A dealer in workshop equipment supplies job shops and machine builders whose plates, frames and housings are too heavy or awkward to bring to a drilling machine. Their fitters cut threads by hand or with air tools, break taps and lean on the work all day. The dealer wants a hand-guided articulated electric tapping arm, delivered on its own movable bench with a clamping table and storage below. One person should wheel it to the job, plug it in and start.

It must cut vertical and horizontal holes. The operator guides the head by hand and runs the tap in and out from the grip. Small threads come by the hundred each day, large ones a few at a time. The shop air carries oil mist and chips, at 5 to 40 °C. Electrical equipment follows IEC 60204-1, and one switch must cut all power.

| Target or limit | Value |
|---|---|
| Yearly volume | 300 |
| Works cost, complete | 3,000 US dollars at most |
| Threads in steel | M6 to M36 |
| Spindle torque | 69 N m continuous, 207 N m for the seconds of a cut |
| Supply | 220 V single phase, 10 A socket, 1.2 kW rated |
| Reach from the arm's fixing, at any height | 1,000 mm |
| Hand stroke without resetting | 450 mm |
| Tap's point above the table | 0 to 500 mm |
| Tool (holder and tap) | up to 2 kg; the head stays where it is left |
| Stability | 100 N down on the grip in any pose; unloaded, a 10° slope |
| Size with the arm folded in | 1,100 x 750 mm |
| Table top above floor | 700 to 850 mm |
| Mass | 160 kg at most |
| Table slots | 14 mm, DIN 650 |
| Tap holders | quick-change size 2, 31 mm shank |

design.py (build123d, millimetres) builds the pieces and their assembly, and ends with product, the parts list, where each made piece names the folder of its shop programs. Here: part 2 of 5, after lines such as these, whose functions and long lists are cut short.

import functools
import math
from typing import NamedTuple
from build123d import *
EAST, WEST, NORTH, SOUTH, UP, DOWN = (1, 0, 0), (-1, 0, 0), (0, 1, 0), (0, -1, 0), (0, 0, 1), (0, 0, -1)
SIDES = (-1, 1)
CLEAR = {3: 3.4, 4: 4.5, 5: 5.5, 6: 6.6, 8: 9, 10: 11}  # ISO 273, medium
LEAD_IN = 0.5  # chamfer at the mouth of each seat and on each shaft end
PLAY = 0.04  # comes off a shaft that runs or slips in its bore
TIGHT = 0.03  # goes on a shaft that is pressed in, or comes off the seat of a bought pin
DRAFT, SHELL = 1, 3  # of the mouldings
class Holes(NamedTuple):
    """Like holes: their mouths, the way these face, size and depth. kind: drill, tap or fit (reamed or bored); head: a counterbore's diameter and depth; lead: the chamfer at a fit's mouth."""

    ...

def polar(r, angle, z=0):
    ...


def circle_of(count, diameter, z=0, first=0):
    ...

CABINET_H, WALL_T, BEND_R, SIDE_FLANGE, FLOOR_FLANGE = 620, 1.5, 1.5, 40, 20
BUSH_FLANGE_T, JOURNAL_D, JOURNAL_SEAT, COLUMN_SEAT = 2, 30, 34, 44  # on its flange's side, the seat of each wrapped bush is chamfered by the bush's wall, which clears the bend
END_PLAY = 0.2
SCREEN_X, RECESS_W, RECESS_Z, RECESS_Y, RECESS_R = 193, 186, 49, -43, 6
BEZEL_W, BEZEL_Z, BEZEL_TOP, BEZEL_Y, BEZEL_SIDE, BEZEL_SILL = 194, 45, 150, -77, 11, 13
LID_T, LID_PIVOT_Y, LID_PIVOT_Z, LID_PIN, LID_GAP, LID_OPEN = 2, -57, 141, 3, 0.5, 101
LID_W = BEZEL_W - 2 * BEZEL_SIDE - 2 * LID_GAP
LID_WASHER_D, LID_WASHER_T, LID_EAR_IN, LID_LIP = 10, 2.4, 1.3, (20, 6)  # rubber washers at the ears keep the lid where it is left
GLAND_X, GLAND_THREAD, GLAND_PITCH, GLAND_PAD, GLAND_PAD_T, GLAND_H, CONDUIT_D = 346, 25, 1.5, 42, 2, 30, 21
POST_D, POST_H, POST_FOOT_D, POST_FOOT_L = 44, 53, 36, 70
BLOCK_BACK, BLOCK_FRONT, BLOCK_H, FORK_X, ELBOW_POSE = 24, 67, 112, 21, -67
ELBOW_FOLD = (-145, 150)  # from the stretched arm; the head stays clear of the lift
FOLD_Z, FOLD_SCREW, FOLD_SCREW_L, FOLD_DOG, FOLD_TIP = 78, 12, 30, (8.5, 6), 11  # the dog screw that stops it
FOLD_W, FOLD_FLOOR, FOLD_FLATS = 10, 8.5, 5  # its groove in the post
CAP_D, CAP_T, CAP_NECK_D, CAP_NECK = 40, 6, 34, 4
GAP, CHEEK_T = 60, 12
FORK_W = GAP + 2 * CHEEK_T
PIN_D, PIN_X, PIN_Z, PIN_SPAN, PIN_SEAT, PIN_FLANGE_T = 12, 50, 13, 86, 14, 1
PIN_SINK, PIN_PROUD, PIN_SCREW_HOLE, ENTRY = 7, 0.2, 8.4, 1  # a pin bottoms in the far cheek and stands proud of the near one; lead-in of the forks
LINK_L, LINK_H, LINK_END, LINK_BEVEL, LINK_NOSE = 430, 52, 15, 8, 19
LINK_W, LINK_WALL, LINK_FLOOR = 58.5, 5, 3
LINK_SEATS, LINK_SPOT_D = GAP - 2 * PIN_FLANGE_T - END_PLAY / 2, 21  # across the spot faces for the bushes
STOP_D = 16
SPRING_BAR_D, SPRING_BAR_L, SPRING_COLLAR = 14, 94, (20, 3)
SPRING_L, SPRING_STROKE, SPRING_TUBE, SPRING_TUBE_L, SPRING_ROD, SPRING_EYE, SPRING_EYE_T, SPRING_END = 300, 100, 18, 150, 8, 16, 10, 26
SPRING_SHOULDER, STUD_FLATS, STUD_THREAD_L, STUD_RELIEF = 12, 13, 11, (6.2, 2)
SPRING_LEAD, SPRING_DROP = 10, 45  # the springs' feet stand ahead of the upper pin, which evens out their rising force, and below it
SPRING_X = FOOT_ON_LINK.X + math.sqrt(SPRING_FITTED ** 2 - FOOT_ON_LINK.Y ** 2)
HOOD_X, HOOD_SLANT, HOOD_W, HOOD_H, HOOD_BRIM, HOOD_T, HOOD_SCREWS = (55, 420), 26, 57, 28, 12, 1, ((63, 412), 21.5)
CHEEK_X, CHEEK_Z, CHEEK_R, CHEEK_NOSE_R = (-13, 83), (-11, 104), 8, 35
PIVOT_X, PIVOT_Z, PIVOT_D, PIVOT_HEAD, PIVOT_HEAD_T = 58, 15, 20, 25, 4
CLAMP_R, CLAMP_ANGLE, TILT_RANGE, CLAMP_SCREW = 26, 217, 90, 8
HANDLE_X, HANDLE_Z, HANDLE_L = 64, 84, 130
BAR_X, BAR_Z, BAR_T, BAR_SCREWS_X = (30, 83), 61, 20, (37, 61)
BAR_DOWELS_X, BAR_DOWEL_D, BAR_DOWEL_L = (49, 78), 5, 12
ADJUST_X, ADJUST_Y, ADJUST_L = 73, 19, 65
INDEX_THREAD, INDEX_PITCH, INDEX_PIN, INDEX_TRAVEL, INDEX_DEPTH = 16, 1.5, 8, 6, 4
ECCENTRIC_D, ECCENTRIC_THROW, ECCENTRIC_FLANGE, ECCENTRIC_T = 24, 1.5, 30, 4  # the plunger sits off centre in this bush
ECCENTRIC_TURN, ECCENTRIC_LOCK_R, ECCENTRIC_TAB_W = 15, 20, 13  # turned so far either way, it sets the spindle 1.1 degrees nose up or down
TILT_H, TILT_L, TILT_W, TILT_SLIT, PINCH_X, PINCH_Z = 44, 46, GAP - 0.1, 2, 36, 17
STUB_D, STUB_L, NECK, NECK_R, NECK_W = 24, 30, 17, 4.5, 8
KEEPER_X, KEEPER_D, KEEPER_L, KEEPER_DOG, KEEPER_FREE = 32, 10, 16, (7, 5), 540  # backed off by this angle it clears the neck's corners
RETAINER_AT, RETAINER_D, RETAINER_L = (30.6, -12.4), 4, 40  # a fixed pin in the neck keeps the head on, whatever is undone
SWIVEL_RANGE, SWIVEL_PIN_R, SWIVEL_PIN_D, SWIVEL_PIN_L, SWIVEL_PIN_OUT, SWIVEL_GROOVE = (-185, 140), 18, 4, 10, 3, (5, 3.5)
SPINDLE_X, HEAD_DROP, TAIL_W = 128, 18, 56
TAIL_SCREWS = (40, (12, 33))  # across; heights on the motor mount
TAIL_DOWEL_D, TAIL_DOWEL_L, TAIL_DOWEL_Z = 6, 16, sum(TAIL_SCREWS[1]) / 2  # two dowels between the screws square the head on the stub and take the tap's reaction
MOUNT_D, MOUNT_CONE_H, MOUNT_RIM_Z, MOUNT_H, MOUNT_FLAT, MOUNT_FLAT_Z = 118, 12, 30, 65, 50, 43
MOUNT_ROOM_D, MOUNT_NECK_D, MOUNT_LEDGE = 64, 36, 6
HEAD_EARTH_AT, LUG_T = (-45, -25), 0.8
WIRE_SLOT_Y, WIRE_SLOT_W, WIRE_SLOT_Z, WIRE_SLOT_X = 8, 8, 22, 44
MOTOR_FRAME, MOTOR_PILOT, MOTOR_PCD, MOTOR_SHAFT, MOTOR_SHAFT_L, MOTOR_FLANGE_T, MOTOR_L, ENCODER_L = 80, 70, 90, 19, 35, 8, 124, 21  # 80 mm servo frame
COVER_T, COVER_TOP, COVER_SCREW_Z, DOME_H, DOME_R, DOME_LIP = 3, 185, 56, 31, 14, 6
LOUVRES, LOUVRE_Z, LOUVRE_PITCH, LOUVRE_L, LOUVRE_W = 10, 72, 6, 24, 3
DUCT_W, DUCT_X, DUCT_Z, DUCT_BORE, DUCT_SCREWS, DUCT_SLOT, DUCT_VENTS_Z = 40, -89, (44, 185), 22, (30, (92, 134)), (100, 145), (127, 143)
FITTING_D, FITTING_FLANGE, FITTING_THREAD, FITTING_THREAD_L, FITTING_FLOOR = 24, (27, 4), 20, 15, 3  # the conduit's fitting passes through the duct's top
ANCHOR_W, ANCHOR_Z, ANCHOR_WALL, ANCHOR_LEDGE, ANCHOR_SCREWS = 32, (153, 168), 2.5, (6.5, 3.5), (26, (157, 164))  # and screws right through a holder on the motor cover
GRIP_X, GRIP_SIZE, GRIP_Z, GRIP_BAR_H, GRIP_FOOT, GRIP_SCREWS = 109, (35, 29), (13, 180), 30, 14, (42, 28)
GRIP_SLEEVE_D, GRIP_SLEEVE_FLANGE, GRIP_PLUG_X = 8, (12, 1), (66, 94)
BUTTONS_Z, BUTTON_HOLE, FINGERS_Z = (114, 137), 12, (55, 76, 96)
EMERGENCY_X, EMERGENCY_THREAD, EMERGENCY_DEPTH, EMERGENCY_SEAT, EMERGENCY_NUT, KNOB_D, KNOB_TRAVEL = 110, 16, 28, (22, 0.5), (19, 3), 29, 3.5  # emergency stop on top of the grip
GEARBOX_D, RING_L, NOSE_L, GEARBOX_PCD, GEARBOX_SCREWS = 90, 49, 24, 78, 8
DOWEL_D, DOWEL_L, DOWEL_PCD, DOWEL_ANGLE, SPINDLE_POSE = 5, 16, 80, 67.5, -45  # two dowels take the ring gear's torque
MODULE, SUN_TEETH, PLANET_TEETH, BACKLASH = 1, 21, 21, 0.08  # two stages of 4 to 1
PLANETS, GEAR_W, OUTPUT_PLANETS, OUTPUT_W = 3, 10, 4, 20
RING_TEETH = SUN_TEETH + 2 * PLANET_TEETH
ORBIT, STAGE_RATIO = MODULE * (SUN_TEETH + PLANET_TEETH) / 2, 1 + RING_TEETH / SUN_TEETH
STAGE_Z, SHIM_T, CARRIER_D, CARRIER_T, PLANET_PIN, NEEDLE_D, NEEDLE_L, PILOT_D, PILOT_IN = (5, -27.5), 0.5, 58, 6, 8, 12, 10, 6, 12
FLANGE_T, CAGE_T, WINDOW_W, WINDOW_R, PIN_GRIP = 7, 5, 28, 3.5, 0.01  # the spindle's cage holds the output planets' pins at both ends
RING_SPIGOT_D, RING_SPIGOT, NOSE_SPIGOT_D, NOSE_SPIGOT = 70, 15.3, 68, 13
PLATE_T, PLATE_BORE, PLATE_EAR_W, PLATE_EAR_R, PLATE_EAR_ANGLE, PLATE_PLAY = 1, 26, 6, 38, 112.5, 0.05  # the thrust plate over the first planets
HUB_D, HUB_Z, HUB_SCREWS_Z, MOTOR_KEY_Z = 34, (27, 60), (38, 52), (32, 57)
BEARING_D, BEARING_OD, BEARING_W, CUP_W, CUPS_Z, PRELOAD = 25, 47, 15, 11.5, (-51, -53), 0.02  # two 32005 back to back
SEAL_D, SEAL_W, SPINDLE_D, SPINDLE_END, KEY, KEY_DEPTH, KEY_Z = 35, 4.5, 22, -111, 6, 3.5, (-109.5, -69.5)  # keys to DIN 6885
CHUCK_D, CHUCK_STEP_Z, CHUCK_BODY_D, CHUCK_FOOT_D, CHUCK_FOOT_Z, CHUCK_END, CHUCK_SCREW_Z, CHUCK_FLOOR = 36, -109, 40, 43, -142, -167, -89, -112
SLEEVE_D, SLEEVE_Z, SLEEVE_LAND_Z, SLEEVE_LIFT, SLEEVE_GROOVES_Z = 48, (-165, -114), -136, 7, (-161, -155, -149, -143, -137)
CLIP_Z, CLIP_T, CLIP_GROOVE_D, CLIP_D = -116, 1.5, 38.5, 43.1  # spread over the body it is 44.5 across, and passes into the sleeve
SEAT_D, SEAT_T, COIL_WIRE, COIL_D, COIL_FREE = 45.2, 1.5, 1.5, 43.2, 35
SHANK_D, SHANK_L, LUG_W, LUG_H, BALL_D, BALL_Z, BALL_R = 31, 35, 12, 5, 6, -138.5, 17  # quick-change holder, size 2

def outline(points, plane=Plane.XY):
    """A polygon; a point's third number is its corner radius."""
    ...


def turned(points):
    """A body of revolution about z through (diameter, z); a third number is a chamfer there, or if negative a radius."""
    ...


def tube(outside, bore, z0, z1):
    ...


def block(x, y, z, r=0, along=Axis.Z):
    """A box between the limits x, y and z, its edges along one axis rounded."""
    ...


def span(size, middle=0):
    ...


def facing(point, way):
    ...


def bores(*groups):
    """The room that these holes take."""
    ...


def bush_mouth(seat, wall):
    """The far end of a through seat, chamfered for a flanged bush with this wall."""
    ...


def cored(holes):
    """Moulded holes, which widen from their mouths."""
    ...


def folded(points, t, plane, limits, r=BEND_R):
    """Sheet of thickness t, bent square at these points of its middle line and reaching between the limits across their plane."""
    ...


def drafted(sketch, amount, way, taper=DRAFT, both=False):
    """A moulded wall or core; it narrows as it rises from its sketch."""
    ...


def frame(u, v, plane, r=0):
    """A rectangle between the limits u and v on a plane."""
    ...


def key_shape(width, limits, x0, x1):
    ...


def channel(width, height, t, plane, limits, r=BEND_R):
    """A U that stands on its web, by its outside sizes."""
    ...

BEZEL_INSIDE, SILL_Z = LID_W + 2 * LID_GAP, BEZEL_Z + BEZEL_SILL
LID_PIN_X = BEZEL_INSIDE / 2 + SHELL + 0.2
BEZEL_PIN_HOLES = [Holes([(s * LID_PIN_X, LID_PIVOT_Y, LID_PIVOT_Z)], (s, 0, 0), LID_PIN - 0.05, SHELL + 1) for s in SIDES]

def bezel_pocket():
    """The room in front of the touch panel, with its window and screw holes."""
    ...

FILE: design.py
def bezel_moulding():
    """Lines the recess; x = 0 is the screen's middle."""
    behind, deep = Plane.XZ.offset(-BEZEL_Y - SHELL), RECESS_Y - BEZEL_Y - SHELL
    with BuildPart() as bezel:
        add(block(span(BEZEL_W), (BEZEL_Y, BEZEL_Y + SHELL), (BEZEL_Z, BEZEL_TOP)))
        fillet(bezel.edges().group_by(Axis.Z)[-1].sort_by(Axis.Y)[0], SHELL - 0.5)
        add(drafted(frame(span(2 * LID_PIN_X + 0.6), (SILL_Z - SHELL - 0.5, BEZEL_TOP), behind), deep, NORTH))
        add(drafted(frame(span(RECESS_W - 0.4), (BEZEL_TOP - SHELL, BEZEL_TOP), behind), deep, NORTH))
        add(bezel_pocket(), mode=Mode.SUBTRACT)
        for x in span(LID_W - 20):  # the lid shuts against these ribs
            add(drafted(frame(span(2.4, x), (SILL_Z - 1.5, SILL_Z + 5), Plane.XZ.offset(SHELL - RECESS_Y)), deep - LID_T, SOUTH, 0.6))
        add(block(span(24), (BEZEL_Y, BEZEL_Y + SHELL / 2), (SILL_Z - 8, SILL_Z + 4), 3, Axis.Y), mode=Mode.SUBTRACT)  # for a finger
    return bezel.part


def make_bezel():
    with BuildPart() as bezel:
        add(bezel_moulding())
        add(bores(*BEZEL_PIN_HOLES), mode=Mode.SUBTRACT)
    return bezel.part


def make_screen_lid():
    """Its top lies on z = 0 and its ears rise from it; the pivot stands over x = y = 0."""
    front, pivot, hem = LID_PIVOT_Y - BEZEL_Y - LID_T / 2, BEZEL_TOP - LID_PIVOT_Z, BEZEL_TOP - SILL_Z - LID_GAP
    with BuildPart() as lid:
        add(folded([(-6, LID_T / 2), (front, LID_T / 2), (front, hem)], LID_T, Plane.YZ, span(LID_W), LID_T))
        for x in span(LID_W):
            add(block(span(4 * LID_T + 2 * LID_EAR_IN, x), (-6, 9), (0, LID_T)), mode=Mode.SUBTRACT)
            add(block(span(4 * LID_T + 2 * LID_EAR_IN + 2, x), (7, 9), (0, LID_T)), mode=Mode.SUBTRACT)  # bend relief
        add(channel(LID_W - 2 * LID_EAR_IN, pivot + 5, LID_T, Plane.XZ, (-7, 6), LID_T))
        add(block(span(LID_LIP[0] + 2), span(2 * LID_T, front), (hem - 3 * LID_T, hem)), mode=Mode.SUBTRACT)
        add(folded([(front, hem - 3 * LID_T), (front, hem - LID_T / 2), (front + LID_T / 2 + LID_LIP[1], hem - LID_T / 2)], LID_T, Plane.YZ, span(LID_LIP[0]), LID_T))  # lip for a finger
        add(bores(Holes([(LID_W / 2, 0, pivot)], EAST, LID_PIN + 0.3, LID_W)), mode=Mode.SUBTRACT)
    return lid.part


# Elbow and parallelogram
POST_TOP = POST_H + 2 * BUSH_FLANGE_T + BLOCK_H + END_PLAY
POST_PROFILE = [(0, -POST_FOOT_L), (POST_FOOT_D + 2 * TIGHT, -POST_FOOT_L, 1), (POST_FOOT_D + 2 * TIGHT, 0), (POST_D, 0, LEAD_IN), (POST_D, POST_H, LEAD_IN), (JOURNAL_D - PLAY, POST_H), (JOURNAL_D - PLAY, POST_TOP, 1), (0, POST_TOP)]
POST_HOLES = [Holes([(0, 0, POST_TOP)], UP, 8, 18, "tap", True), Holes([(0, 0, -POST_FOOT_L)], DOWN, 8, 18, "tap", True)]


FOLD_PLAY = math.degrees(math.asin((FOLD_W - FOLD_DOG[0]) / 2 / math.sqrt((JOURNAL_D / 2) ** 2 - (FOLD_W / 2) ** 2)))
FOLD_ENDS, FOLD_GROOVE_Z = (ELBOW_FOLD[0] - 90 + FOLD_PLAY, ELBOW_FOLD[1] - 90 - FOLD_PLAY), POST_H + BUSH_FLANGE_T + FOLD_Z
FOLD_CUTS = [(FOLD_ENDS[0] + (FOLD_ENDS[1] - FOLD_ENDS[0]) * k / (FOLD_FLATS - 1), (-JOURNAL_D / 2 * (k > 0), JOURNAL_D / 2 * (k < FOLD_FLATS - 1))) for k in range(FOLD_FLATS)]  # the way each flat faces, and its run


def make_elbow_post():
    with BuildPart() as post:
        add(turned(POST_PROFILE))
        add(bores(*POST_HOLES), mode=Mode.SUBTRACT)
        for angle, run in FOLD_CUTS:  # the groove leaves a land at the back, which the stop screw meets from either side
            with BuildSketch(Plane(polar(FOLD_FLOOR, angle, FOLD_GROOVE_Z), polar(1, angle + 90), polar(1, angle))):
                SlotCenterPoint((sum(run) / 2, 0), (run[1], 0), FOLD_W)
            extrude(amount=JOURNAL_D / 2, mode=Mode.SUBTRACT)
    return post.part


CAP_PROFILE = [(CLEAR[8], 0), (CAP_NECK_D, 0), (CAP_NECK_D, CAP_NECK), (CAP_D, CAP_NECK, LEAD_IN), (CAP_D, CAP_NECK + CAP_T, 2), (18, CAP_NECK + CAP_T), (CLEAR[8], CAP_NECK + CAP_T - 4.5)]


def make_elbow_cap():
    return turned(CAP_PROFILE)


BLOCK_BORE = Holes([(0, 0, BLOCK_H)], UP, JOURNAL_SEAT, BLOCK_H, "fit", lead=BUSH_FLANGE_T)
BLOCK_MOUTH = bush_mouth(BLOCK_BORE, BUSH_FLANGE_T)
PIN_REACH = FORK_W - CHEEK_T + PIN_SINK
BLOCK_PIN_HOLES = Holes([(PIN_X, -FORK_W / 2, PIN_Z + z) for z in (0, PIN_SPAN)], SOUTH, PIN_D, PIN_REACH, "fit", True)
BLOCK_SCREW_HOLES = Holes([(x, -y, z) for x, y, z in BLOCK_PIN_HOLES.at], NORTH, PIN_SCREW_HOLE, CHEEK_T - PIN_SINK)
BLOCK_STUD_HOLES = [Holes([(PIN_X + SPRING_LEAD, s * FORK_W / 2, PIN_Z + PIN_SPAN - SPRING_DROP)], (0, s, 0), 8, CHEEK_T, "tap") for s in SIDES]
BLOCK_STOP_HOLE = Holes([(0, -FORK_W / 2, FOLD_Z)], SOUTH, FOLD_SCREW, (FORK_W - JOURNAL_SEAT) / 2 + 2, "tap")


def entry(x, side, way, limits):
    """The lead-in at an upright edge of a fork's gap; way: from the edge into the fork."""
    y = side * GAP / 2
    with BuildPart() as wedge:
        extrude(outline([(x, y), (x, y + side * ENTRY), (x + way * ENTRY, y)], Plane.XY.offset(limits[0])), amount=limits[1] - limits[0], dir=UP)
    return wedge.part


def make_elbow_block():
    with BuildPart() as fork:
        add(block((-BLOCK_BACK, BLOCK_FRONT), span(FORK_W), (0, BLOCK_H), 2))
        add(block((FORK_X, 2 * BLOCK_FRONT), span(GAP), (0, BLOCK_H)), mode=Mode.SUBTRACT)
        add([entry(BLOCK_FRONT, s, -1, (0, BLOCK_H)) for s in SIDES], mode=Mode.SUBTRACT)
        add(bores(BLOCK_BORE, BLOCK_MOUTH, BLOCK_PIN_HOLES, BLOCK_SCREW_HOLES, *BLOCK_STUD_HOLES, BLOCK_STOP_HOLE), mode=Mode.SUBTRACT)
    return fork.part


def link_section(side=0, floor=0):
    y, z, bevel = LINK_W / 2 - side, LINK_H / 2 - floor, LINK_BEVEL - floor / 2
    return [(-y, z), (-y, bevel - z), (bevel - y, -z), (y - bevel, -z), (y, bevel - z), (y, z)]


LINK_SIDE = [(-LINK_END, -LINK_H / 2), (LINK_L + LINK_END, -LINK_H / 2), (LINK_L + LINK_END, LINK_H / 2 - LINK_NOSE), (LINK_L + LINK_END - LINK_NOSE, LINK_H / 2), (LINK_NOSE - LINK_END, LINK_H / 2), (-LINK_END, LINK_H / 2 - LINK_NOSE)]
LINK_HOLES, LINK_FAR_HOLES = [Holes([(x, s * LINK_W / 2, 0) for x in (0, LINK_L)], (0, s, 0), PIN_SEAT, LINK_W, "fit", head=(LINK_SPOT_D, (LINK_W - LINK_SEATS) / 2), lead=PIN_FLANGE_T) for s in SIDES]
LINK_SPRING_HOLE = Holes([(SPRING_X, -LINK_W / 2, 0)], SOUTH, SPRING_BAR_D, LINK_W, "fit")
LINK_HOOD_HOLES = Holes([(x, s * HOOD_SCREWS[1], LINK_H / 2) for x in HOOD_SCREWS[0] for s in SIDES], UP, 3, LINK_FLOOR + 3, "tap")


@functools.cache
def make_lower_link():
    with BuildPart() as link:
        extrude(outline(link_section(), Plane.YZ), amount=2 * LINK_L, both=True)
        extrude(outline(link_section(LINK_WALL, LINK_FLOOR), Plane.YZ), amount=2 * LINK_L, both=True, mode=Mode.SUBTRACT)
        extrude(outline(LINK_SIDE, Plane.XZ), amount=LINK_W, both=True, mode=Mode.INTERSECT)
        add(bores(LINK_HOLES, LINK_FAR_HOLES._replace(depth=LINK_WALL)), mode=Mode.SUBTRACT)
    return link.part


def make_upper_link():
    with BuildPart() as link:
        add(make_lower_link())
        add(bores(LINK_SPRING_HOLE, LINK_HOOD_HOLES), mode=Mode.SUBTRACT)
    return link.part


def make_link_hood():  # its brims turn inward
    y, brim, t = (HOOD_W - HOOD_T) / 2, HOOD_W / 2 - HOOD_BRIM, HOOD_T
    low, high = t + BEND_R, HOOD_H - t - BEND_R
    side = [(HOOD_X[0], 0), (HOOD_X[1], 0), (HOOD_X[1], low), (HOOD_X[1] - HOOD_SLANT, high), (HOOD_X[1] - HOOD_SLANT, HOOD_H), (HOOD_X[0] + HOOD_SLANT, HOOD_H), (HOOD_X[0] + HOOD_SLANT, high), (HOOD_X[0], low)]
    with BuildPart() as hood:
        add(folded([(-brim, t / 2), (-y, t / 2), (-y, HOOD_H - t / 2), (y, HOOD_H - t / 2), (y, t / 2), (brim, t / 2)], t, Plane.YZ, HOOD_X))
        extrude(outline(side, Plane.XZ), amount=LINK_W, both=True, mode=Mode.INTERSECT)
        add(bores(Holes([(x, y, t) for x, y, _ in LINK_HOOD_HOLES.at], UP, CLEAR[3], t)), mode=Mode.SUBTRACT)
    return hood.part


def end_holes(length, thread, depth):
    return [Holes([(0, 0, s * length / 2)], (0, 0, s), thread, depth, "tap", True) for s in SIDES]


def bar_profile(d, length):
    return [(0, -length / 2), (d, -length / 2, LEAD_IN), (d, length / 2, LEAD_IN), (0, length / 2)]


def tapped_bar(profile, holes):
    with BuildPart() as bar:
        add(turned(profile))
        add(bores(*holes), mode=Mode.SUBTRACT)
    return bar.part


PIN_L = PIN_REACH + PIN_PROUD  # both screws tighten on the pin to 10 N m, one of them with the far cheek between, so the fork is not squeezed
PIN_HOLES, SPRING_BAR_HOLES, STOP_HOLES = end_holes(PIN_L, 8, 18), end_holes(SPRING_BAR_L, 6, 13), end_holes(GAP, 8, 16)
PIN_PROFILE, SPRING_BAR_PROFILE, STOP_PROFILE = bar_profile(PIN_D - PLAY, PIN_L), bar_profile(SPRING_BAR_D + TIGHT, SPRING_BAR_L), bar_profile(STOP_D, GAP)


@functools.cache
def make_link_pin():
    return tapped_bar(PIN_PROFILE, PIN_HOLES)


@functools.cache
def make_spring_bar():
    return tapped_bar(SPRING_BAR_PROFILE, SPRING_BAR_HOLES)


STUD_HEX_H, STUD_CORNERS = (SPRING_BAR_L - FORK_W) / 2 + 0.8, 15.1
STUD_TOP = STUD_HEX_H + SPRING_EYE_T + 0.4
STUD_PROFILE = [
    (0, -STUD_THREAD_L), (8, -STUD_THREAD_L, 0.8), (8, -STUD_RELIEF[1]), (STUD_RELIEF[0], -STUD_RELIEF[1]), (STUD_RELIEF[0], 0), (STUD_CORNERS, 0),
    (STUD_CORNERS, STUD_HEX_H), (8, STUD_HEX_H), (8, STUD_TOP), (0, STUD_TOP),
]
STUD_HOLE = Holes([(0, 0, STUD_TOP)], UP, 5, 9, "tap", True)


@functools.cache
def make_spring_stud():
    with BuildPart() as stud:
        add(turned(STUD_PROFILE))
        add(hexagon(STUD_FLATS, -STUD_THREAD_L, STUD_TOP), mode=Mode.INTERSECT)
        add(bores(STUD_HOLE), mode=Mode.SUBTRACT)
    return stud.part


def make_stop_pin():  # spaces the cheeks, and the links meet it at both ends of their swing
    return tapped_bar(STOP_PROFILE, STOP_HOLES)


# Wrist
def cheek_holes(side):
    """The holes from the outer face: pivot, screws, link pins. side: -1 for the cheek with the handle."""
    y, way = side * FORK_W / 2, (0, side, 0)
    pins = [(0, y, z) for z in (0, PIN_SPAN)]
    return [
        Holes([(PIVOT_X, y, PIVOT_Z)], way, PIVOT_D, CHEEK_T, "fit"),
        Holes([(0, y, PIN_SPAN / 2)] + [(x, y, BAR_Z) for x in BAR_SCREWS_X], way, CLEAR[8], CHEEK_T),
        Holes(pins, way, PIN_D, CHEEK_T, "fit") if side < 0 else Holes(pins, way, PIN_SCREW_HOLE, CHEEK_T),
    ]


def cheek_seats(side):
    """The holes from the inner face: dowels, and in the far cheek the link pins' seats."""
    y, way = side * GAP / 2, (0, -side, 0)
    dowels = Holes([(x, y, BAR_Z) for x in BAR_DOWELS_X], way, BAR_DOWEL_D + PLAY / 2, BAR_DOWEL_L / 2 + 1.5, "fit", True)
    return [dowels, Holes([(0, y, z) for z in (0, PIN_SPAN)], way, PIN_D, PIN_SINK, "fit", True)][:1 + (side > 0)]


def cheek(side):
    (x0, x1), (z0, z1) = CHEEK_X, CHEEK_Z
    with BuildPart() as plate:
        extrude(outline([(x0, z0, CHEEK_R), (x1, z0, CHEEK_R), (x1, z1, CHEEK_NOSE_R), (x0, z1, CHEEK_R)], Plane.XZ.offset(-side * GAP / 2)), amount=CHEEK_T, dir=(0, side, 0))
        add(entry(x0, side, 1, CHEEK_Z), mode=Mode.SUBTRACT)
        add(bores(*cheek_holes(side), *cheek_seats(side)), mode=Mode.SUBTRACT)
    return plate.part


HANDLE_HOLE = Holes([(HANDLE_X, -FORK_W / 2, HANDLE_Z)], SOUTH, 10, CHEEK_T, "tap")
CLAMP_PLAY = math.degrees((CLEAR[CLAMP_SCREW] - CLAMP_SCREW) / 2 / CLAMP_R)


def make_handle_cheek():
    with BuildPart() as plate:
        add(cheek(-1))
        with BuildLine() as swing:
            CenterArc((PIVOT_X, PIVOT_Z), CLAMP_R, CLAMP_ANGLE - TILT_RANGE + CLAMP_PLAY - 0.1, TILT_RANGE)
        with BuildSketch(Plane.XZ.offset(GAP / 2)):
            SlotArc(swing.wire(), CLEAR[CLAMP_SCREW])
        extrude(amount=CHEEK_T, mode=Mode.SUBTRACT)
        add(bores(HANDLE_HOLE), mode=Mode.SUBTRACT)
    return plate.part


def make_plain_cheek():
    return cheek(1)


BAR_TOP = BAR_Z + BAR_T / 2
BAR_SIDE_HOLES = [Holes([(x, s * GAP / 2, BAR_Z) for x in BAR_SCREWS_X], (0, s, 0), 8, 10, "tap", True) for s in SIDES]
BAR_DOWEL_HOLES = [Holes([(x, s * GAP / 2, BAR_Z) for x in BAR_DOWELS_X], (0, s, 0), BAR_DOWEL_D - PLAY / 2, BAR_DOWEL_L / 2 + 1, "fit", True) for s in SIDES]
BAR_SQUARING_HOLES = Holes([(ADJUST_X, s * ADJUST_Y, BAR_TOP) for s in SIDES], UP, 6, BAR_T, "tap")
BAR_BUSH_HOLE = Holes([(PIVOT_X, -ECCENTRIC_THROW, BAR_TOP)], UP, ECCENTRIC_D, BAR_T, "fit")
BAR_LOCK_HOLE = Holes([(PIVOT_X - ECCENTRIC_LOCK_R, -ECCENTRIC_THROW, BAR_TOP)], UP, 5, 10, "tap", True)
BAR_TOP_HOLES = [BAR_SQUARING_HOLES, BAR_BUSH_HOLE, BAR_LOCK_HOLE]


def make_cross_bar():
    with BuildPart() as bar:
        add(block(BAR_X, span(GAP), span(BAR_T, BAR_Z)))
        add(bores(*BAR_SIDE_HOLES, *BAR_DOWEL_HOLES, *BAR_TOP_HOLES), mode=Mode.SUBTRACT)
    return bar.part


ECCENTRIC_L = BAR_T - LEAD_IN
ECCENTRIC_HOLE = Holes([(0, ECCENTRIC_THROW, ECCENTRIC_T)], UP, INDEX_THREAD, ECCENTRIC_T + ECCENTRIC_L, "tap", fine=INDEX_PITCH)


def lock_slot(width):
    with BuildLine() as turn:
        CenterArc((0, 0), ECCENTRIC_LOCK_R, 180 - ECCENTRIC_TURN, 2 * ECCENTRIC_TURN)
    with BuildSketch() as slot:
        SlotArc(turn.wire(), width)
    return slot.sketch


def index_bush_flange():
    with BuildSketch() as flange:
        Circle(ECCENTRIC_FLANGE / 2)
        add(lock_slot(ECCENTRIC_TAB_W))
        fillet(flange.vertices().sort_by_distance((0, 0, 0))[:2], 4.5)
    return flange.sketch


def make_index_bush():  # squares the spindle; a screw in the slot of its tab locks it
    with BuildPart() as bush:
        extrude(index_bush_flange(), amount=ECCENTRIC_T, dir=UP)
        extrude(lock_slot(CLEAR[5]), amount=ECCENTRIC_T, dir=UP, mode=Mode.SUBTRACT)
        add(turned([(0, -ECCENTRIC_L), (ECCENTRIC_D - PLAY / 2, -ECCENTRIC_L, LEAD_IN), (ECCENTRIC_D - PLAY / 2, 0), (0, 0)]))
        add(bores(ECCENTRIC_HOLE), mode=Mode.SUBTRACT)
    return bush.part


CLAMP_X, CLAMP_Z, _ = polar(CLAMP_R, CLAMP_ANGLE)
TILT_LOBE = TILT_H / 2 + CLAMP_Z
TILT_BORE = Holes([(0, -TILT_W / 2, 0)], SOUTH, PIVOT_D, TILT_W, "fit")
TILT_CLAMP_HOLE = Holes([(CLAMP_X, -TILT_W / 2, CLAMP_Z)], SOUTH, CLAMP_SCREW, 15, "tap", True)
TILT_PINCH_HOLES = [Holes([(PINCH_X, -TILT_W / 2, s * PINCH_Z) for s in SIDES], SOUTH, CLEAR[6], TILT_W / 2), Holes([(PINCH_X, TILT_W / 2, s * PINCH_Z) for s in SIDES], NORTH, 6, TILT_W / 2, "tap")]

TILT_KEEPER_HOLE = Holes([(KEEPER_X, TILT_W / 2, 0)], NORTH, KEEPER_D, TILT_W / 2 - STUB_D / 2 + 2, "tap")
TILT_SOCKET = Holes([(TILT_L, 0, 0)], EAST, STUB_D, STUB_L + 1, "fit", True)
# The head's weight rests on the index pin, which its eccentric bush moves until the spindle is square; the squaring screws are then run down on the block and take the tap's thrust
TILT_INDEX_HOLES = [Holes([tuple(Vector(way) * TILT_H / 2)], way, INDEX_PIN, INDEX_DEPTH + 1, "fit", True) for way in (UP, WEST)]
TILT_RETAINER_HOLES = [Holes([(RETAINER_AT[0], s * TILT_W / 2, RETAINER_AT[1])], (0, s, 0), d, TILT_W / 2, kind) for s, d, kind in ((-1, RETAINER_D + 0.5, "drill"), (1, RETAINER_D - PLAY / 2, "fit"))]
SWIVEL_PLAY = math.degrees((SWIVEL_GROOVE[0] - SWIVEL_PIN_D) / 2 / SWIVEL_PIN_R)
SWIVEL_ARC = (SWIVEL_RANGE[0] - 90 + SWIVEL_PLAY, SWIVEL_RANGE[1] - 90 - SWIVEL_PLAY)  # from +y toward +z
TILT_SLIT_X = 6  # the slit runs into the pivot bore, so that the jaws give


def tilt_side():
    with BuildSketch(Plane.XZ) as side:
        Circle(TILT_H / 2)
        Rectangle(TILT_L, TILT_H, align=(Align.MIN, Align.CENTER))
        with Locations((CLAMP_X, CLAMP_Z)):
            Circle(TILT_LOBE)
            Rectangle(-CLAMP_X, TILT_LOBE, align=(Align.MIN, Align.MAX))
        fillet(side.vertices().sort_by_distance((-TILT_H / 2, CLAMP_Z + TILT_LOBE, 0))[0], 8.5)
    return side.sketch


def swivel_groove():  # the swivel's stop pin runs in it
    with BuildLine() as swivel:
        CenterArc((0, 0), SWIVEL_PIN_R, SWIVEL_ARC[0], SWIVEL_ARC[1] - SWIVEL_ARC[0])
    with BuildSketch(Plane.YZ.offset(TILT_L)) as groove:
        SlotArc(swivel.wire(), SWIVEL_GROOVE[0])
    return groove.sketch


def make_tilt_block():
    with BuildPart() as tilt:
        extrude(tilt_side(), amount=TILT_W / 2, both=True)
        add(block((TILT_SLIT_X, TILT_L), span(TILT_SLIT), span(TILT_H)), mode=Mode.SUBTRACT)
        add(bores(TILT_BORE, TILT_CLAMP_HOLE, *TILT_PINCH_HOLES, TILT_KEEPER_HOLE, TILT_SOCKET, *TILT_INDEX_HOLES, *TILT_RETAINER_HOLES), mode=Mode.SUBTRACT)
        extrude(swivel_groove(), amount=SWIVEL_GROOVE[1], dir=WEST, mode=Mode.SUBTRACT)
    return tilt.part


PIVOT_L = FORK_W - 1
PIVOT_PROFILE = [(0, -PIVOT_HEAD_T), (PIVOT_HEAD, -PIVOT_HEAD_T, 1), (PIVOT_HEAD, 0), (PIVOT_D - PLAY, 0), (PIVOT_D - PLAY, PIVOT_L, 1), (0, PIVOT_L)]
PIVOT_HOLE = Holes([(0, 0, PIVOT_L)], UP, 10, 19, "tap", True)
PIVOT_WASHER_T = 6
PIVOT_WASHER_PROFILE = [(CLEAR[10], 0), (PIVOT_HEAD, 0), (PIVOT_HEAD, PIVOT_WASHER_T, 1), (CLEAR[10], PIVOT_WASHER_T)]


def make_tilt_pivot():
    with BuildPart() as pivot:
        add(turned(PIVOT_PROFILE))
        add(bores(PIVOT_HOLE), mode=Mode.SUBTRACT)
    return pivot.part


def make_pivot_washer():
    return turned(PIVOT_WASHER_PROFILE)


TAIL_L, STUB_COLLAR = SPINDLE_X - MOUNT_FLAT - TILT_L, 0.5
NECK_Z = span(NECK_W, TILT_L - KEEPER_X - 0.4)
STUB_PROFILE = [(0, -STUB_COLLAR), (STUB_D + 6, -STUB_COLLAR), (STUB_D + 6, 0), (STUB_D - PLAY, 0), (STUB_D - PLAY, STUB_L, 1), (0, STUB_L)]
STUB_PIN_HOLE = Holes([(-SWIVEL_PIN_R, 0, -STUB_COLLAR)], UP, SWIVEL_PIN_D - PLAY / 2, SWIVEL_PIN_L - SWIVEL_PIN_OUT + 1, "fit", True)
STUB_HOLES = Holes([(z - HEAD_DROP, y, -STUB_COLLAR) for y in span(TAIL_SCREWS[0]) for z in TAIL_SCREWS[1]], UP, CLEAR[6], TAIL_L - STUB_COLLAR, head=(10.5, 12.5))
STUB_DOWEL_HOLES = Holes([(TAIL_DOWEL_Z - HEAD_DROP, y, -TAIL_L) for y in span(TAIL_SCREWS[0])], DOWN, TAIL_DOWEL_D - PLAY / 2, TAIL_DOWEL_L / 2 + 1.5, "fit", True)


def make_swivel_stub():
    """The stub points to +z; x is the head's upward way."""
    with BuildPart() as stub:
        add(block(span(TILT_H + 2), span(TAIL_W), (-TAIL_L, -STUB_COLLAR), 2))
        add(turned(STUB_PROFILE))
        add(tube(STUB_D + 1, 0, *NECK_Z), mode=Mode.SUBTRACT)
        add(block(span(NECK), span(NECK), NECK_Z, NECK_R))  # the keeper bears on one of these flats and locks the head at each quarter turn
        add(bores(STUB_HOLES, STUB_DOWEL_HOLES, STUB_PIN_HOLE), mode=Mode.SUBTRACT)
    return stub.part


# Head
COVER_BORE, REGISTER_H = MOUNT_D - 2 * COVER_T, RING_SPIGOT + PLATE_T + PLATE_PLAY
MOUNT_PROFILE = [
    (RING_SPIGOT_D, 0, LEAD_IN), (GEARBOX_D + 2, 0), (MOUNT_D, MOUNT_CONE_H), (MOUNT_D, MOUNT_RIM_Z), (COVER_BORE - 0.2, MOUNT_RIM_Z), (COVER_BORE - 0.2, MOUNT_H, 1),
    (MOTOR_PILOT, MOUNT_H, LEAD_IN), (MOTOR_PILOT, MOUNT_H - 4), (MOUNT_ROOM_D, MOUNT_H - 4), (MOUNT_ROOM_D, REGISTER_H + MOUNT_LEDGE), (MOUNT_NECK_D, REGISTER_H + MOUNT_LEDGE),
    (MOUNT_NECK_D, REGISTER_H), (RING_SPIGOT_D, REGISTER_H),
]
MOUNT_GEARBOX_HOLES = Holes(circle_of(GEARBOX_SCREWS, GEARBOX_PCD), DOWN, 5, 11, "tap", True)
MOUNT_DOWEL_HOLES = Holes(circle_of(2, DOWEL_PCD, 0, DOWEL_ANGLE), DOWN, DOWEL_D + PLAY / 2, DOWEL_L / 2 + 1.5, "fit", True)
MOUNT_MOTOR_HOLES = Holes(circle_of(4, MOTOR_PCD, MOUNT_H, 45), UP, 5, 12, "tap", True)
MOUNT_EARTH_HOLE = Holes([(*HEAD_EARTH_AT, MOUNT_H)], UP, 4, 10, "tap", True)
MOUNT_TAIL_HOLES = Holes([(-MOUNT_FLAT, y, z) for y in span(TAIL_SCREWS[0]) for z in TAIL_SCREWS[1]], WEST, 6, 13, "tap", True)
MOUNT_TAIL_DOWEL_HOLES = Holes([(-MOUNT_FLAT, y, TAIL_DOWEL_Z) for y in span(TAIL_SCREWS[0])], WEST, TAIL_DOWEL_D + PLAY / 2, TAIL_DOWEL_L / 2 + 1.5, "fit", True)
MOUNT_GRIP_HOLES = Holes([(MOUNT_FLAT, y, GRIP_SCREWS[1]) for y in span(GRIP_SCREWS[0])], EAST, 5, 12, "tap", True)
COVER_WAYS = (EAST, NORTH, SOUTH)
MOUNT_COVER_HOLES = [Holes([(x * COVER_BORE / 2, y * COVER_BORE / 2, COVER_SCREW_Z)], (x, y, 0), 4, 9, "tap", True) for x, y, _ in COVER_WAYS]


def plate_ears(play=0):
    with BuildSketch() as ears:
        SlotOverall(2 * PLATE_EAR_R - play, PLATE_EAR_W - play, rotation=PLATE_EAR_ANGLE)
    return ears.sketch


def make_motor_mount():
    with BuildPart() as mount:
        add(turned(MOUNT_PROFILE))
        extrude(plate_ears(), amount=REGISTER_H, dir=UP, mode=Mode.SUBTRACT)
        for s in SIDES:
            add(block((s * MOUNT_FLAT, s * MOUNT_D), span(MOUNT_D), (0, MOUNT_FLAT_Z)), mode=Mode.SUBTRACT)
        with BuildSketch(Plane.YZ.offset(WIRE_SLOT_X)):  # way for the button cable
            with Locations((WIRE_SLOT_Y, MOUNT_H)):
                SlotCenterToCenter(2 * (MOUNT_H - WIRE_SLOT_Z), WIRE_SLOT_W, rotation=90)
        extrude(amount=MOUNT_D / 2, mode=Mode.SUBTRACT)
        add(bores(MOUNT_GEARBOX_HOLES, MOUNT_DOWEL_HOLES, MOUNT_MOTOR_HOLES, MOUNT_EARTH_HOLE, MOUNT_TAIL_HOLES, MOUNT_TAIL_DOWEL_HOLES, MOUNT_GRIP_HOLES, *MOUNT_COVER_HOLES), mode=Mode.SUBTRACT)
    return mount.part


def make_thrust_plate():  # hard strip between the ring gear and the mount's ledge; it stops the planets and their carrier after 0.35, before the suns meet
    with BuildPart() as plate:
        with BuildSketch():
            Circle(RING_SPIGOT_D / 2 - 0.15)
            add(plate_ears(0.3))
            Circle(PLATE_BORE / 2, mode=Mode.SUBTRACT)
        extrude(amount=PLATE_T)
    return plate.part


def flank(teeth, radii, thinner):
    """Radius and half the tooth's angle along an involute of 20 degrees."""
    pitch = MODULE * teeth / 2
    base = pitch * math.cos(math.radians(20))
    roll = lambda r: math.tan(a := math.acos(min(base / r, 1))) - a
    return [(r, math.degrees((math.pi * MODULE / 2 - thinner) / (2 * pitch) + roll(pitch) - roll(r))) for r in radii]


def gear(teeth, z0, z1):
    """Spur teeth, the first on +x."""
    pitch, step = MODULE * teeth / 2, 360 / teeth
    start, middle, tip = flank(teeth, (pitch - 0.7 * MODULE, pitch + 0.2 * MODULE, pitch + MODULE), BACKLASH)
    with BuildPart() as wheel:
        with BuildSketch(Plane.XY.offset(z0)):
            with BuildLine():
                for at in (k * step for k in range(teeth)):
                    for s in SIDES:
                        ThreePointArc(*[polar(r, at + s * a) for r, a in (start, middle, tip)])
                    RadiusArc(polar(tip[0], at - tip[1]), polar(tip[0], at + tip[1]), -tip[0])
                    ThreePointArc(polar(start[0], at + start[1]), polar(pitch - 1.25 * MODULE, at + step / 2), polar(start[0], at + step - start[1]))
            make_face()
        extrude(amount=z1 - z0)
    return wheel.part


def inner_teeth(teeth, radii, thinner):
    """The outline that a broach cuts for inner teeth, the first gap on +x."""
    side = flank(teeth, [MODULE * (teeth / 2 + r) for r in radii], thinner)
    return [polar(r, 360 * k / teeth + a)[:2] for k in range(teeth) for r, a in [(r, -a) for r, a in side] + side[::-1]]


RING_TOOTH_TIP, RING_TEETH_Z = MODULE * (RING_TEETH - 1.6), NOSE_SPIGOT + 1 - RING_L
RING_TEETH_OUTLINE = inner_teeth(RING_TEETH, (-0.8, 0.2, 1.25), -BACKLASH)
RING_GEAR_PROFILE = [
    (NOSE_SPIGOT_D, -RING_L, LEAD_IN), (GEARBOX_D, -RING_L, LEAD_IN), (GEARBOX_D, 0, LEAD_IN), (RING_SPIGOT_D - 2 * PLAY, 0), (RING_SPIGOT_D - 2 * PLAY, RING_SPIGOT, LEAD_IN),
    (RING_TOOTH_TIP - 0.2, RING_SPIGOT), (RING_TOOTH_TIP - 0.2, RING_TEETH_Z), (NOSE_SPIGOT_D, RING_TEETH_Z),
]
RING_GEAR_HOLES = Holes(circle_of(GEARBOX_SCREWS, GEARBOX_PCD, -RING_L), DOWN, CLEAR[5], RING_L)
RING_DOWEL_HOLES = Holes(circle_of(2, DOWEL_PCD, 0, DOWEL_ANGLE - SPINDLE_POSE), UP, DOWEL_D - PLAY / 2, DOWEL_L / 2 + 1.5, "fit", True)


def make_ring_gear():
    with BuildPart() as ring:
        add(turned(RING_GEAR_PROFILE))
        extrude(outline(RING_TEETH_OUTLINE, Plane.XY.offset(RING_TEETH_Z)), amount=RING_SPIGOT - RING_TEETH_Z, dir=UP, mode=Mode.SUBTRACT)
        add(bores(RING_GEAR_HOLES, RING_DOWEL_HOLES), mode=Mode.SUBTRACT)
    return ring.part


NOSE_END, NOSE_SEAT = -RING_L - NOSE_L, BEARING_OD - 0.02  # N7
NOSE_PROFILE = [
    (NOSE_SEAT, NOSE_END, LEAD_IN), (GEARBOX_D, NOSE_END, 1), (GEARBOX_D, -RING_L, LEAD_IN), (NOSE_SPIGOT_D - 2 * PLAY, -RING_L), (NOSE_SPIGOT_D - 2 * PLAY, NOSE_SPIGOT - RING_L, LEAD_IN),
    (NOSE_SEAT, NOSE_SPIGOT - RING_L, LEAD_IN), (NOSE_SEAT, CUPS_Z[0]), (BEARING_OD - 6, CUPS_Z[0]), (BEARING_OD - 6, CUPS_Z[1]), (NOSE_SEAT, CUPS_Z[1]),
]
NOSE_HOLES = Holes(circle_of(GEARBOX_SCREWS, GEARBOX_PCD, NOSE_END), DOWN, CLEAR[5], NOSE_L, head=(9, 6.5))


def make_gearbox_nose():
    with BuildPart() as nose:
        add(turned(NOSE_PROFILE))
        add(bores(NOSE_HOLES), mode=Mode.SUBTRACT)
    return nose.part


SUN_TIP, SUN_NECK = MODULE * (SUN_TEETH + 2), MODULE * (SUN_TEETH - 3)
SUN_Z = (STAGE_Z[0], STAGE_Z[0] + GEAR_W)
SUN_FLOOR = MOUNT_H - MOTOR_SHAFT_L - 0.5
SUN_PROFILE = [
    (0, SUN_Z[0]), (SUN_TIP, SUN_Z[0]), (SUN_TIP, SUN_Z[1]), (SUN_NECK, SUN_Z[1]), (SUN_NECK, HUB_Z[0]), (HUB_D, HUB_Z[0], 5), (HUB_D, HUB_Z[1], 1),
    (MOTOR_SHAFT, HUB_Z[1], LEAD_IN), (MOTOR_SHAFT, SUN_FLOOR), (0, SUN_FLOOR),
]
SUN_HOLES = Holes([(0, HUB_D / 2, z) for z in HUB_SCREWS_Z], NORTH, 6, (HUB_D - MOTOR_SHAFT) / 2 + 1, "tap")
MOTOR_KEY_X = MOTOR_SHAFT / 2 - KEY_DEPTH
SUN_KEYWAY_X, SUN_KEYWAY_Z = MOTOR_KEY_X + KEY + 0.1, MOTOR_KEY_Z[0] - 0.5


def make_motor_pinion():
    with BuildPart() as pinion:
        add(turned(SUN_PROFILE))
        add(tube(HUB_D, 0, *SUN_Z), mode=Mode.SUBTRACT)
        add(gear(SUN_TEETH, *SUN_Z))
        with BuildSketch(Plane.XY.offset(SUN_KEYWAY_Z)):  # the keyway is blind, so it is milled from the bore and its back is round
            SlotCenterPoint((SUN_KEYWAY_X / 2, 0), (SUN_KEYWAY_X, 0), KEY)
        extrude(amount=HUB_Z[1], mode=Mode.SUBTRACT)
        add(bores(SUN_HOLES), mode=Mode.SUBTRACT)
    return pinion.part


PLANET_TIP = MODULE * (PLANET_TEETH + 2)


def planet(width):
    with BuildPart() as wheel:
        add(gear(PLANET_TEETH, 0, width))
        for z, way in ((0, 1), (width, -1)):  # the teeth's ends are chamfered
            add(turned([(PLANET_TIP - 2 * LEAD_IN, z), (PLANET_TIP + 2 * LEAD_IN, z), (PLANET_TIP + 2 * LEAD_IN, z + 2 * LEAD_IN * way)]), mode=Mode.SUBTRACT)
        add(bores(Holes([(0, 0, width)], UP, NEEDLE_D, width, "fit")), mode=Mode.SUBTRACT)
    return wheel.part


@functools.cache
def make_planet():
    return planet(GEAR_W)


@functools.cache
def make_output_planet():
    return planet(OUTPUT_W)


CARRIER_Z = STAGE_Z[0] - SHIM_T - CARRIER_T
SECOND_SUN_L = CARRIER_Z + CARRIER_T - STAGE_Z[1]
SPLINE_OUTLINE = inner_teeth(SUN_TEETH, (-0.65, -0.2, 0.4, 1.05), BACKLASH + TIGHT)
SPLINE_PILOT = 19.5
CARRIER_PROFILE = [(SPLINE_PILOT, 0), (CARRIER_D, 0, LEAD_IN), (CARRIER_D, CARRIER_T, LEAD_IN), (SPLINE_PILOT, CARRIER_T)]
CARRIER_HOLES = Holes(circle_of(PLANETS, 2 * ORBIT, CARRIER_T), UP, PLANET_PIN - PIN_GRIP, CARRIER_T, "fit")


def make_second_sun():  # its upper end is pressed into the carrier as a spline
    with BuildPart() as sun:
        add(gear(SUN_TEETH, 0, SECOND_SUN_L))
        add(bores(Holes([(0, 0, 0)], DOWN, PILOT_D + PLAY, SECOND_SUN_L, "fit")), mode=Mode.SUBTRACT)
    return sun.part


def make_carrier():
    with BuildPart() as carrier:
        add(turned(CARRIER_PROFILE))
        extrude(outline(SPLINE_OUTLINE), amount=CARRIER_T, dir=UP, mode=Mode.SUBTRACT)
        add(bores(CARRIER_HOLES), mode=Mode.SUBTRACT)
    return carrier.part


WINDOW_Z, CONES_Z = (STAGE_Z[1] - SHIM_T, STAGE_Z[1] + OUTPUT_W + SHIM_T), (CUPS_Z[0] + BEARING_W, CUPS_Z[1] - BEARING_W)
SPINDLE_TOP, CAGE_FOOT, CAGE_BORE = WINDOW_Z[1] + CAGE_T, WINDOW_Z[0] - FLANGE_T, SUN_TIP + 1
BEARING_SEATS, CHUCK_SEAT = (BEARING_D + 0.01, BEARING_D - 0.01), SPINDLE_D + 0.02  # k5 for the upper cone, g5 for the lower, which is set; the chuck is pressed on
SPINDLE_PROFILE = [
    (0, SPINDLE_END), (CHUCK_SEAT, SPINDLE_END, 1), (CHUCK_SEAT, CONES_Z[1] + 0.5), (BEARING_SEATS[1], CONES_Z[1] + 0.5, LEAD_IN), (BEARING_SEATS[1], CUPS_Z[0]), (BEARING_SEATS[0], CUPS_Z[0]), (BEARING_SEATS[0], CONES_Z[0]),
    (BEARING_D + 6, CONES_Z[0]), (BEARING_D + 6, CAGE_FOOT), (CARRIER_D, CAGE_FOOT, LEAD_IN), (CARRIER_D, SPINDLE_TOP, LEAD_IN), (CAGE_BORE, SPINDLE_TOP, LEAD_IN), (CAGE_BORE, WINDOW_Z[0]), (0, WINDOW_Z[0]),
]
SPINDLE_PIN_HOLES = [Holes(circle_of(OUTPUT_PLANETS, 2 * ORBIT, SPINDLE_TOP), UP, PLANET_PIN - PIN_GRIP, SPINDLE_TOP - CAGE_FOOT, "fit"), Holes([(0, 0, WINDOW_Z[0])], UP, PILOT_D - TIGHT, PILOT_IN + 1.5, "fit", True)]
SPINDLE_HOLE = Holes([(0, 0, SPINDLE_END)], DOWN, 8, 18, "tap", True)
KEY_X, KEY_TURNS = SPINDLE_D / 2 - KEY_DEPTH, (0, 180)


def make_spindle():  # its head is the cage of the output planets
    with BuildPart() as spindle:
        add(turned(SPINDLE_PROFILE))
        add(block(span(2 * CARRIER_D), span(WINDOW_W), WINDOW_Z, WINDOW_R, Axis.X), mode=Mode.SUBTRACT)
        add(block(span(WINDOW_W), span(2 * CARRIER_D), WINDOW_Z, WINDOW_R, Axis.Y), mode=Mode.SUBTRACT)
        add([Rot(0, 0, turn) * key_shape(KEY, KEY_Z, KEY_X, SPINDLE_D) for turn in KEY_TURNS], mode=Mode.SUBTRACT)
        add(bores(*SPINDLE_PIN_HOLES, SPINDLE_HOLE), mode=Mode.SUBTRACT)
    return spindle.part


SPACER_Z = (CUPS_Z[1] + PRELOAD, CUPS_Z[0])
SPACER_PROFILE = [(BEARING_D + 0.2, SPACER_Z[0]), (BEARING_D + 6, SPACER_Z[0]), (BEARING_D + 6, SPACER_Z[1]), (BEARING_D + 0.2, SPACER_Z[1])]


def make_bearing_spacer():  # ground to suit each pair, shorter than the gap between the cones by their preload
    return turned(SPACER_PROFILE)


CHUCK_TOP, KEYWAY_X = CONES_Z[1], SPINDLE_D / 2 + 2.8
CHUCK_PROFILE = [
    (SHANK_D, CHUCK_END, 1), (CHUCK_FOOT_D, CHUCK_END, LEAD_IN), (CHUCK_FOOT_D, CHUCK_FOOT_Z), (CHUCK_BODY_D - 2 * PLAY, CHUCK_FOOT_Z), (CHUCK_BODY_D - 2 * PLAY, CLIP_Z), (CLIP_GROOVE_D, CLIP_Z), (CLIP_GROOVE_D, CLIP_Z + CLIP_T + 0.1),
    (CHUCK_BODY_D - 2 * PLAY, CLIP_Z + CLIP_T + 0.1), (CHUCK_BODY_D - 2 * PLAY, CHUCK_STEP_Z, LEAD_IN), (CHUCK_D, CHUCK_STEP_Z), (CHUCK_D, NOSE_END - 1), (SEAL_D, NOSE_END - 0.5), (SEAL_D, CHUCK_TOP - 1.5), (SEAL_D - 3, CHUCK_TOP),
    (SPINDLE_D, CHUCK_TOP, LEAD_IN), (SPINDLE_D, CHUCK_FLOOR), (SHANK_D, CHUCK_FLOOR),
]
CHUCK_BALL_HOLES = [  # a lip at the inner end keeps each ball in when the holder is out
    Holes([(0, s * CHUCK_BODY_D / 2, BALL_Z)], (0, s, 0), d, depth, blind=d > BALL_D) for s in SIDES for d, depth in ((BALL_D - 0.3, 6), (BALL_D + 0.1, 4))
]
CHUCK_SCREW_HOLE = Holes([(CHUCK_D / 2, 0, CHUCK_SCREW_Z)], EAST, 6, CHUCK_D / 2 - KEYWAY_X + 1, "tap")


def make_chuck_body():
    with BuildPart() as chuck:
        add(turned(CHUCK_PROFILE))
        add(block(span(2 * KEYWAY_X), span(KEY), (CHUCK_FLOOR, CHUCK_TOP)), mode=Mode.SUBTRACT)
        add(block(span(2 * CHUCK_FOOT_D), span(LUG_W), (CHUCK_END, CHUCK_END + LUG_H + 0.5)), mode=Mode.SUBTRACT)  # for the holder's lugs
        add(bores(*CHUCK_BALL_HOLES, CHUCK_SCREW_HOLE), mode=Mode.SUBTRACT)
    return chuck.part


def grooves(d, heights, width=2.5, depth=1):
    return [p for z in heights for p in ((d, z - width / 2), (d - 2 * depth, z - width / 2), (d - 2 * depth, z + width / 2), (d, z + width / 2))]


SEAT_Z = CLIP_Z - SEAT_T
SLEEVE_PROFILE = [
    (CHUCK_FOOT_D + 0.5, SLEEVE_Z[0]), (SLEEVE_D, SLEEVE_Z[0], LEAD_IN), *grooves(SLEEVE_D, SLEEVE_GROOVES_Z), (SLEEVE_D, SLEEVE_Z[1], LEAD_IN), (SEAT_D + 0.4, SLEEVE_Z[1]),
    (SEAT_D + 0.4, SEAT_Z - SLEEVE_LIFT), (COIL_D + 0.4, SEAT_Z - SLEEVE_LIFT), (COIL_D + 0.4, SLEEVE_LAND_Z), (CHUCK_BODY_D, SLEEVE_LAND_Z), (CHUCK_BODY_D, CHUCK_FOOT_Z, 0.8), (CHUCK_FOOT_D + 0.5, CHUCK_FOOT_Z),
]


def make_chuck_sleeve():
    return turned(SLEEVE_PROFILE)


CHUCK_WASHER_D, CHUCK_WASHER_T = 28, 6
CHUCK_WASHER_PROFILE = [(CLEAR[8], 0), (CHUCK_WASHER_D, 0), (CHUCK_WASHER_D, CHUCK_WASHER_T, 1), (CLEAR[8], CHUCK_WASHER_T)]


def make_chuck_washer():  # draws the chuck up against the bearings
    return turned(CHUCK_WASHER_PROFILE)


def make_spring_seat():  # lies under the snap ring; the spring bears on it and the sleeve stops on it
    return tube(SEAT_D, CHUCK_BODY_D + 0.3, 0, SEAT_T)


COIL_L = SEAT_Z - SLEEVE_LAND_Z


def make_chuck_spring():
    return tube(COIL_D, COIL_D - 2 * COIL_WIRE, 0, COIL_L)


COVER_HOLES = [Holes([(x * MOUNT_D / 2, y * MOUNT_D / 2, COVER_SCREW_Z)], (x, y, 0), CLEAR[4], COVER_T + 1) for x, y, _ in COVER_WAYS]
COVER_DUCT_HOLES, COVER_ANCHOR_HOLES = [
    Holes([(-math.sqrt((MOUNT_D / 2) ** 2 - y ** 2) - 1, y, z) for y in span(apart) for z in heights], WEST, 3, COVER_T + 2, "tap") for apart, heights in (DUCT_SCREWS, ANCHOR_SCREWS)
]
NOTCH_W, NOTCH_TOP, NOTCH_R, COVER_SLIT = TAIL_W + 4, MOUNT_FLAT_Z + 0.5, 3, 10
LOUVRES_Z = [LOUVRE_Z + k * LOUVRE_PITCH for k in range(LOUVRES)]


def make_motor_cover():
    with BuildPart() as cover:
        add(tube(MOUNT_D, COVER_BORE, MOUNT_RIM_Z, COVER_TOP))
        with BuildSketch(Plane.XZ):
            with Locations(*[(0, z) for z in LOUVRES_Z]):
                SlotOverall(LOUVRE_L, LOUVRE_W)
        extrude(amount=MOUNT_D, both=True, mode=Mode.SUBTRACT)
        add(block(span(2 * MOUNT_D), span(NOTCH_W), (0, NOTCH_TOP), NOTCH_R, Axis.X), mode=Mode.SUBTRACT)
        add(block((-MOUNT_D, 0), span(DUCT_BORE), DUCT_SLOT, 5, Axis.X), mode=Mode.SUBTRACT)  # the cables come in here
        add(block((-MOUNT_D, 0), span(COVER_SLIT), (0, DUCT_SLOT[1] - 10)), mode=Mode.SUBTRACT)  # lets the cover lift off past them
        add(bores(*COVER_HOLES, COVER_DUCT_HOLES, COVER_ANCHOR_HOLES), mode=Mode.SUBTRACT)
    return cover.part


DOME_PROFILE = [
    (0, DOME_H), (0, DOME_H - SHELL), (COVER_BORE - 4, DOME_H - SHELL - 2, SHELL - DOME_R), (COVER_BORE - 3.2, -DOME_LIP), (COVER_BORE - 0.4, -DOME_LIP, LEAD_IN), (COVER_BORE - 0.2, 0), (MOUNT_D, 0),
    (MOUNT_D, 2), (MOUNT_D - 1, DOME_H - 2, -DOME_R),
]


def make_cover_cap():
    return turned(DOME_PROFILE)


DUCT_AXIS_X, DUCT_FOOT_X, DUCT_CHIN = DUCT_X + FITTING_D / 2 + SHELL + 1, -54, (14, 40)
DUCT_HOLES = Holes([(DUCT_X, y, z) for _, y, z in COVER_DUCT_HOLES.at], WEST, CLEAR[3], -DUCT_X, head=(6, 2))
DUCT_SOCKET = Holes([(DUCT_AXIS_X, 0, DUCT_Z[1])], UP, FITTING_D + 1, SHELL + 1)
DUCT_VENT_HOLES = Holes([(DUCT_AXIS_X, DUCT_W / 2, z) for z in DUCT_VENTS_Z], NORTH, 5, DUCT_W)


def duct_body(inset=0):
    """The duct's outside, or with an inset the room in it."""
    (z0, z1), (back, up) = DUCT_Z, DUCT_CHIN
    side = [(0, z0 - up), (0, z1), (DUCT_X + inset, z1), (DUCT_X + inset, z0 + up, 20 - inset), (DUCT_X + 2 * back + inset, z0 - up)]
    with BuildPart() as body:
        add(drafted(frame(span(DUCT_W - 2 * inset), (z0 + inset, z1 - inset), Plane.YZ.offset(DUCT_FOOT_X), 5 - inset), DUCT_FOOT_X - DUCT_X, WEST))
        extrude(outline(side, Plane.XZ), amount=DUCT_W, both=True, mode=Mode.INTERSECT)
    return body.part


def duct_moulding():
    with BuildPart() as duct:
        add(duct_body())
        add(duct_body(SHELL), mode=Mode.SUBTRACT)
        for p in DUCT_HOLES.at:  # screw bosses
            add(facing(p, EAST) * turned([(0, 0.5), (7.6, 0.5), (6.8, DUCT_FOOT_X - DUCT_X), (0, DUCT_FOOT_X - DUCT_X)]))
        add(tube(MOUNT_D, 0, *DUCT_Z), mode=Mode.SUBTRACT)
        add(cored(DUCT_HOLES), mode=Mode.SUBTRACT)
        add(bores(DUCT_HOLES._replace(d=DUCT_HOLES.head[0], depth=DUCT_HOLES.head[1], head=()), DUCT_SOCKET), mode=Mode.SUBTRACT)
    return duct.part


def make_cable_duct():
    with BuildPart() as duct:
        add(duct_moulding())
        add(bores(DUCT_VENT_HOLES), mode=Mode.SUBTRACT)
    return duct.part


ANCHOR_BACK = DUCT_AXIS_X - FITTING_THREAD / 2 - ANCHOR_WALL
ANCHOR_SEAT_X = ANCHOR_BACK + ANCHOR_LEDGE[1]
ANCHOR_THREAD = Holes([(DUCT_AXIS_X, 0, ANCHOR_Z[1])], UP, FITTING_THREAD, ANCHOR_Z[1] - ANCHOR_Z[0], "tap", fine=GLAND_PITCH)
ANCHOR_HOLES = Holes([(ANCHOR_SEAT_X, y, z) for _, y, z in COVER_ANCHOR_HOLES.at], WEST, CLEAR[3], DUCT_FOOT_X - ANCHOR_SEAT_X)


def conduit_holder_plan():
    with BuildSketch(Plane.XY.offset(ANCHOR_Z[0])) as plan:
        with Locations((ANCHOR_BACK, 0)):
            Rectangle(DUCT_FOOT_X - ANCHOR_BACK, ANCHOR_W, align=(Align.MIN, Align.CENTER))
        Circle(MOUNT_D / 2, mode=Mode.SUBTRACT)
    return plan.sketch


def make_conduit_holder():  # takes the conduit's pull and bending to the metal cover, past the duct
    with BuildPart() as holder:
        extrude(conduit_holder_plan(), amount=ANCHOR_THREAD.depth, dir=UP)
        for s in SIDES:  # ledges for the screws' heads
            add(block((ANCHOR_BACK, ANCHOR_SEAT_X), (s * (ANCHOR_W / 2 - ANCHOR_LEDGE[0]), s * ANCHOR_W), ANCHOR_Z), mode=Mode.SUBTRACT)
        add(bores(ANCHOR_THREAD, ANCHOR_HOLES), mode=Mode.SUBTRACT)
    return holder.part


GRIP_FACE_X, GRIP_BAR_Z = GRIP_X - GRIP_SIZE[0] / 2, (GRIP_Z[0], GRIP_Z[0] + GRIP_BAR_H)
GRIP_HOLES = Holes([(MOUNT_FLAT + GRIP_FOOT, y, z) for _, y, z in MOUNT_GRIP_HOLES.at], EAST, GRIP_SLEEVE_D + 0.3, GRIP_FOOT)
BUTTON_HOLES = Holes([(GRIP_FACE_X, 0, z) for z in BUTTONS_Z], WEST, BUTTON_HOLE, 8)
EMERGENCY_HOLE = Holes([(EMERGENCY_X, 0, GRIP_Z[1])], UP, EMERGENCY_THREAD + 0.2, SHELL + 1, head=EMERGENCY_SEAT)


def grip_section(inset, z):
    x0, x1, y = GRIP_FACE_X + inset, GRIP_FACE_X + GRIP_SIZE[0] - inset, GRIP_SIZE[1] / 2 - inset
    return outline([(x0 + 1.5, -y, 7 - inset), (x1, -y, y - 0.01), (x1, y, y - 0.01), (x0 + 1.5, y, 7 - inset), (x0, 0)], Plane.XY.offset(z))


def grip_post_room():
    return drafted(grip_section(SHELL - 0.2, GRIP_Z[0]), GRIP_Z[1] - GRIP_Z[0] - SHELL, UP, 0.55)
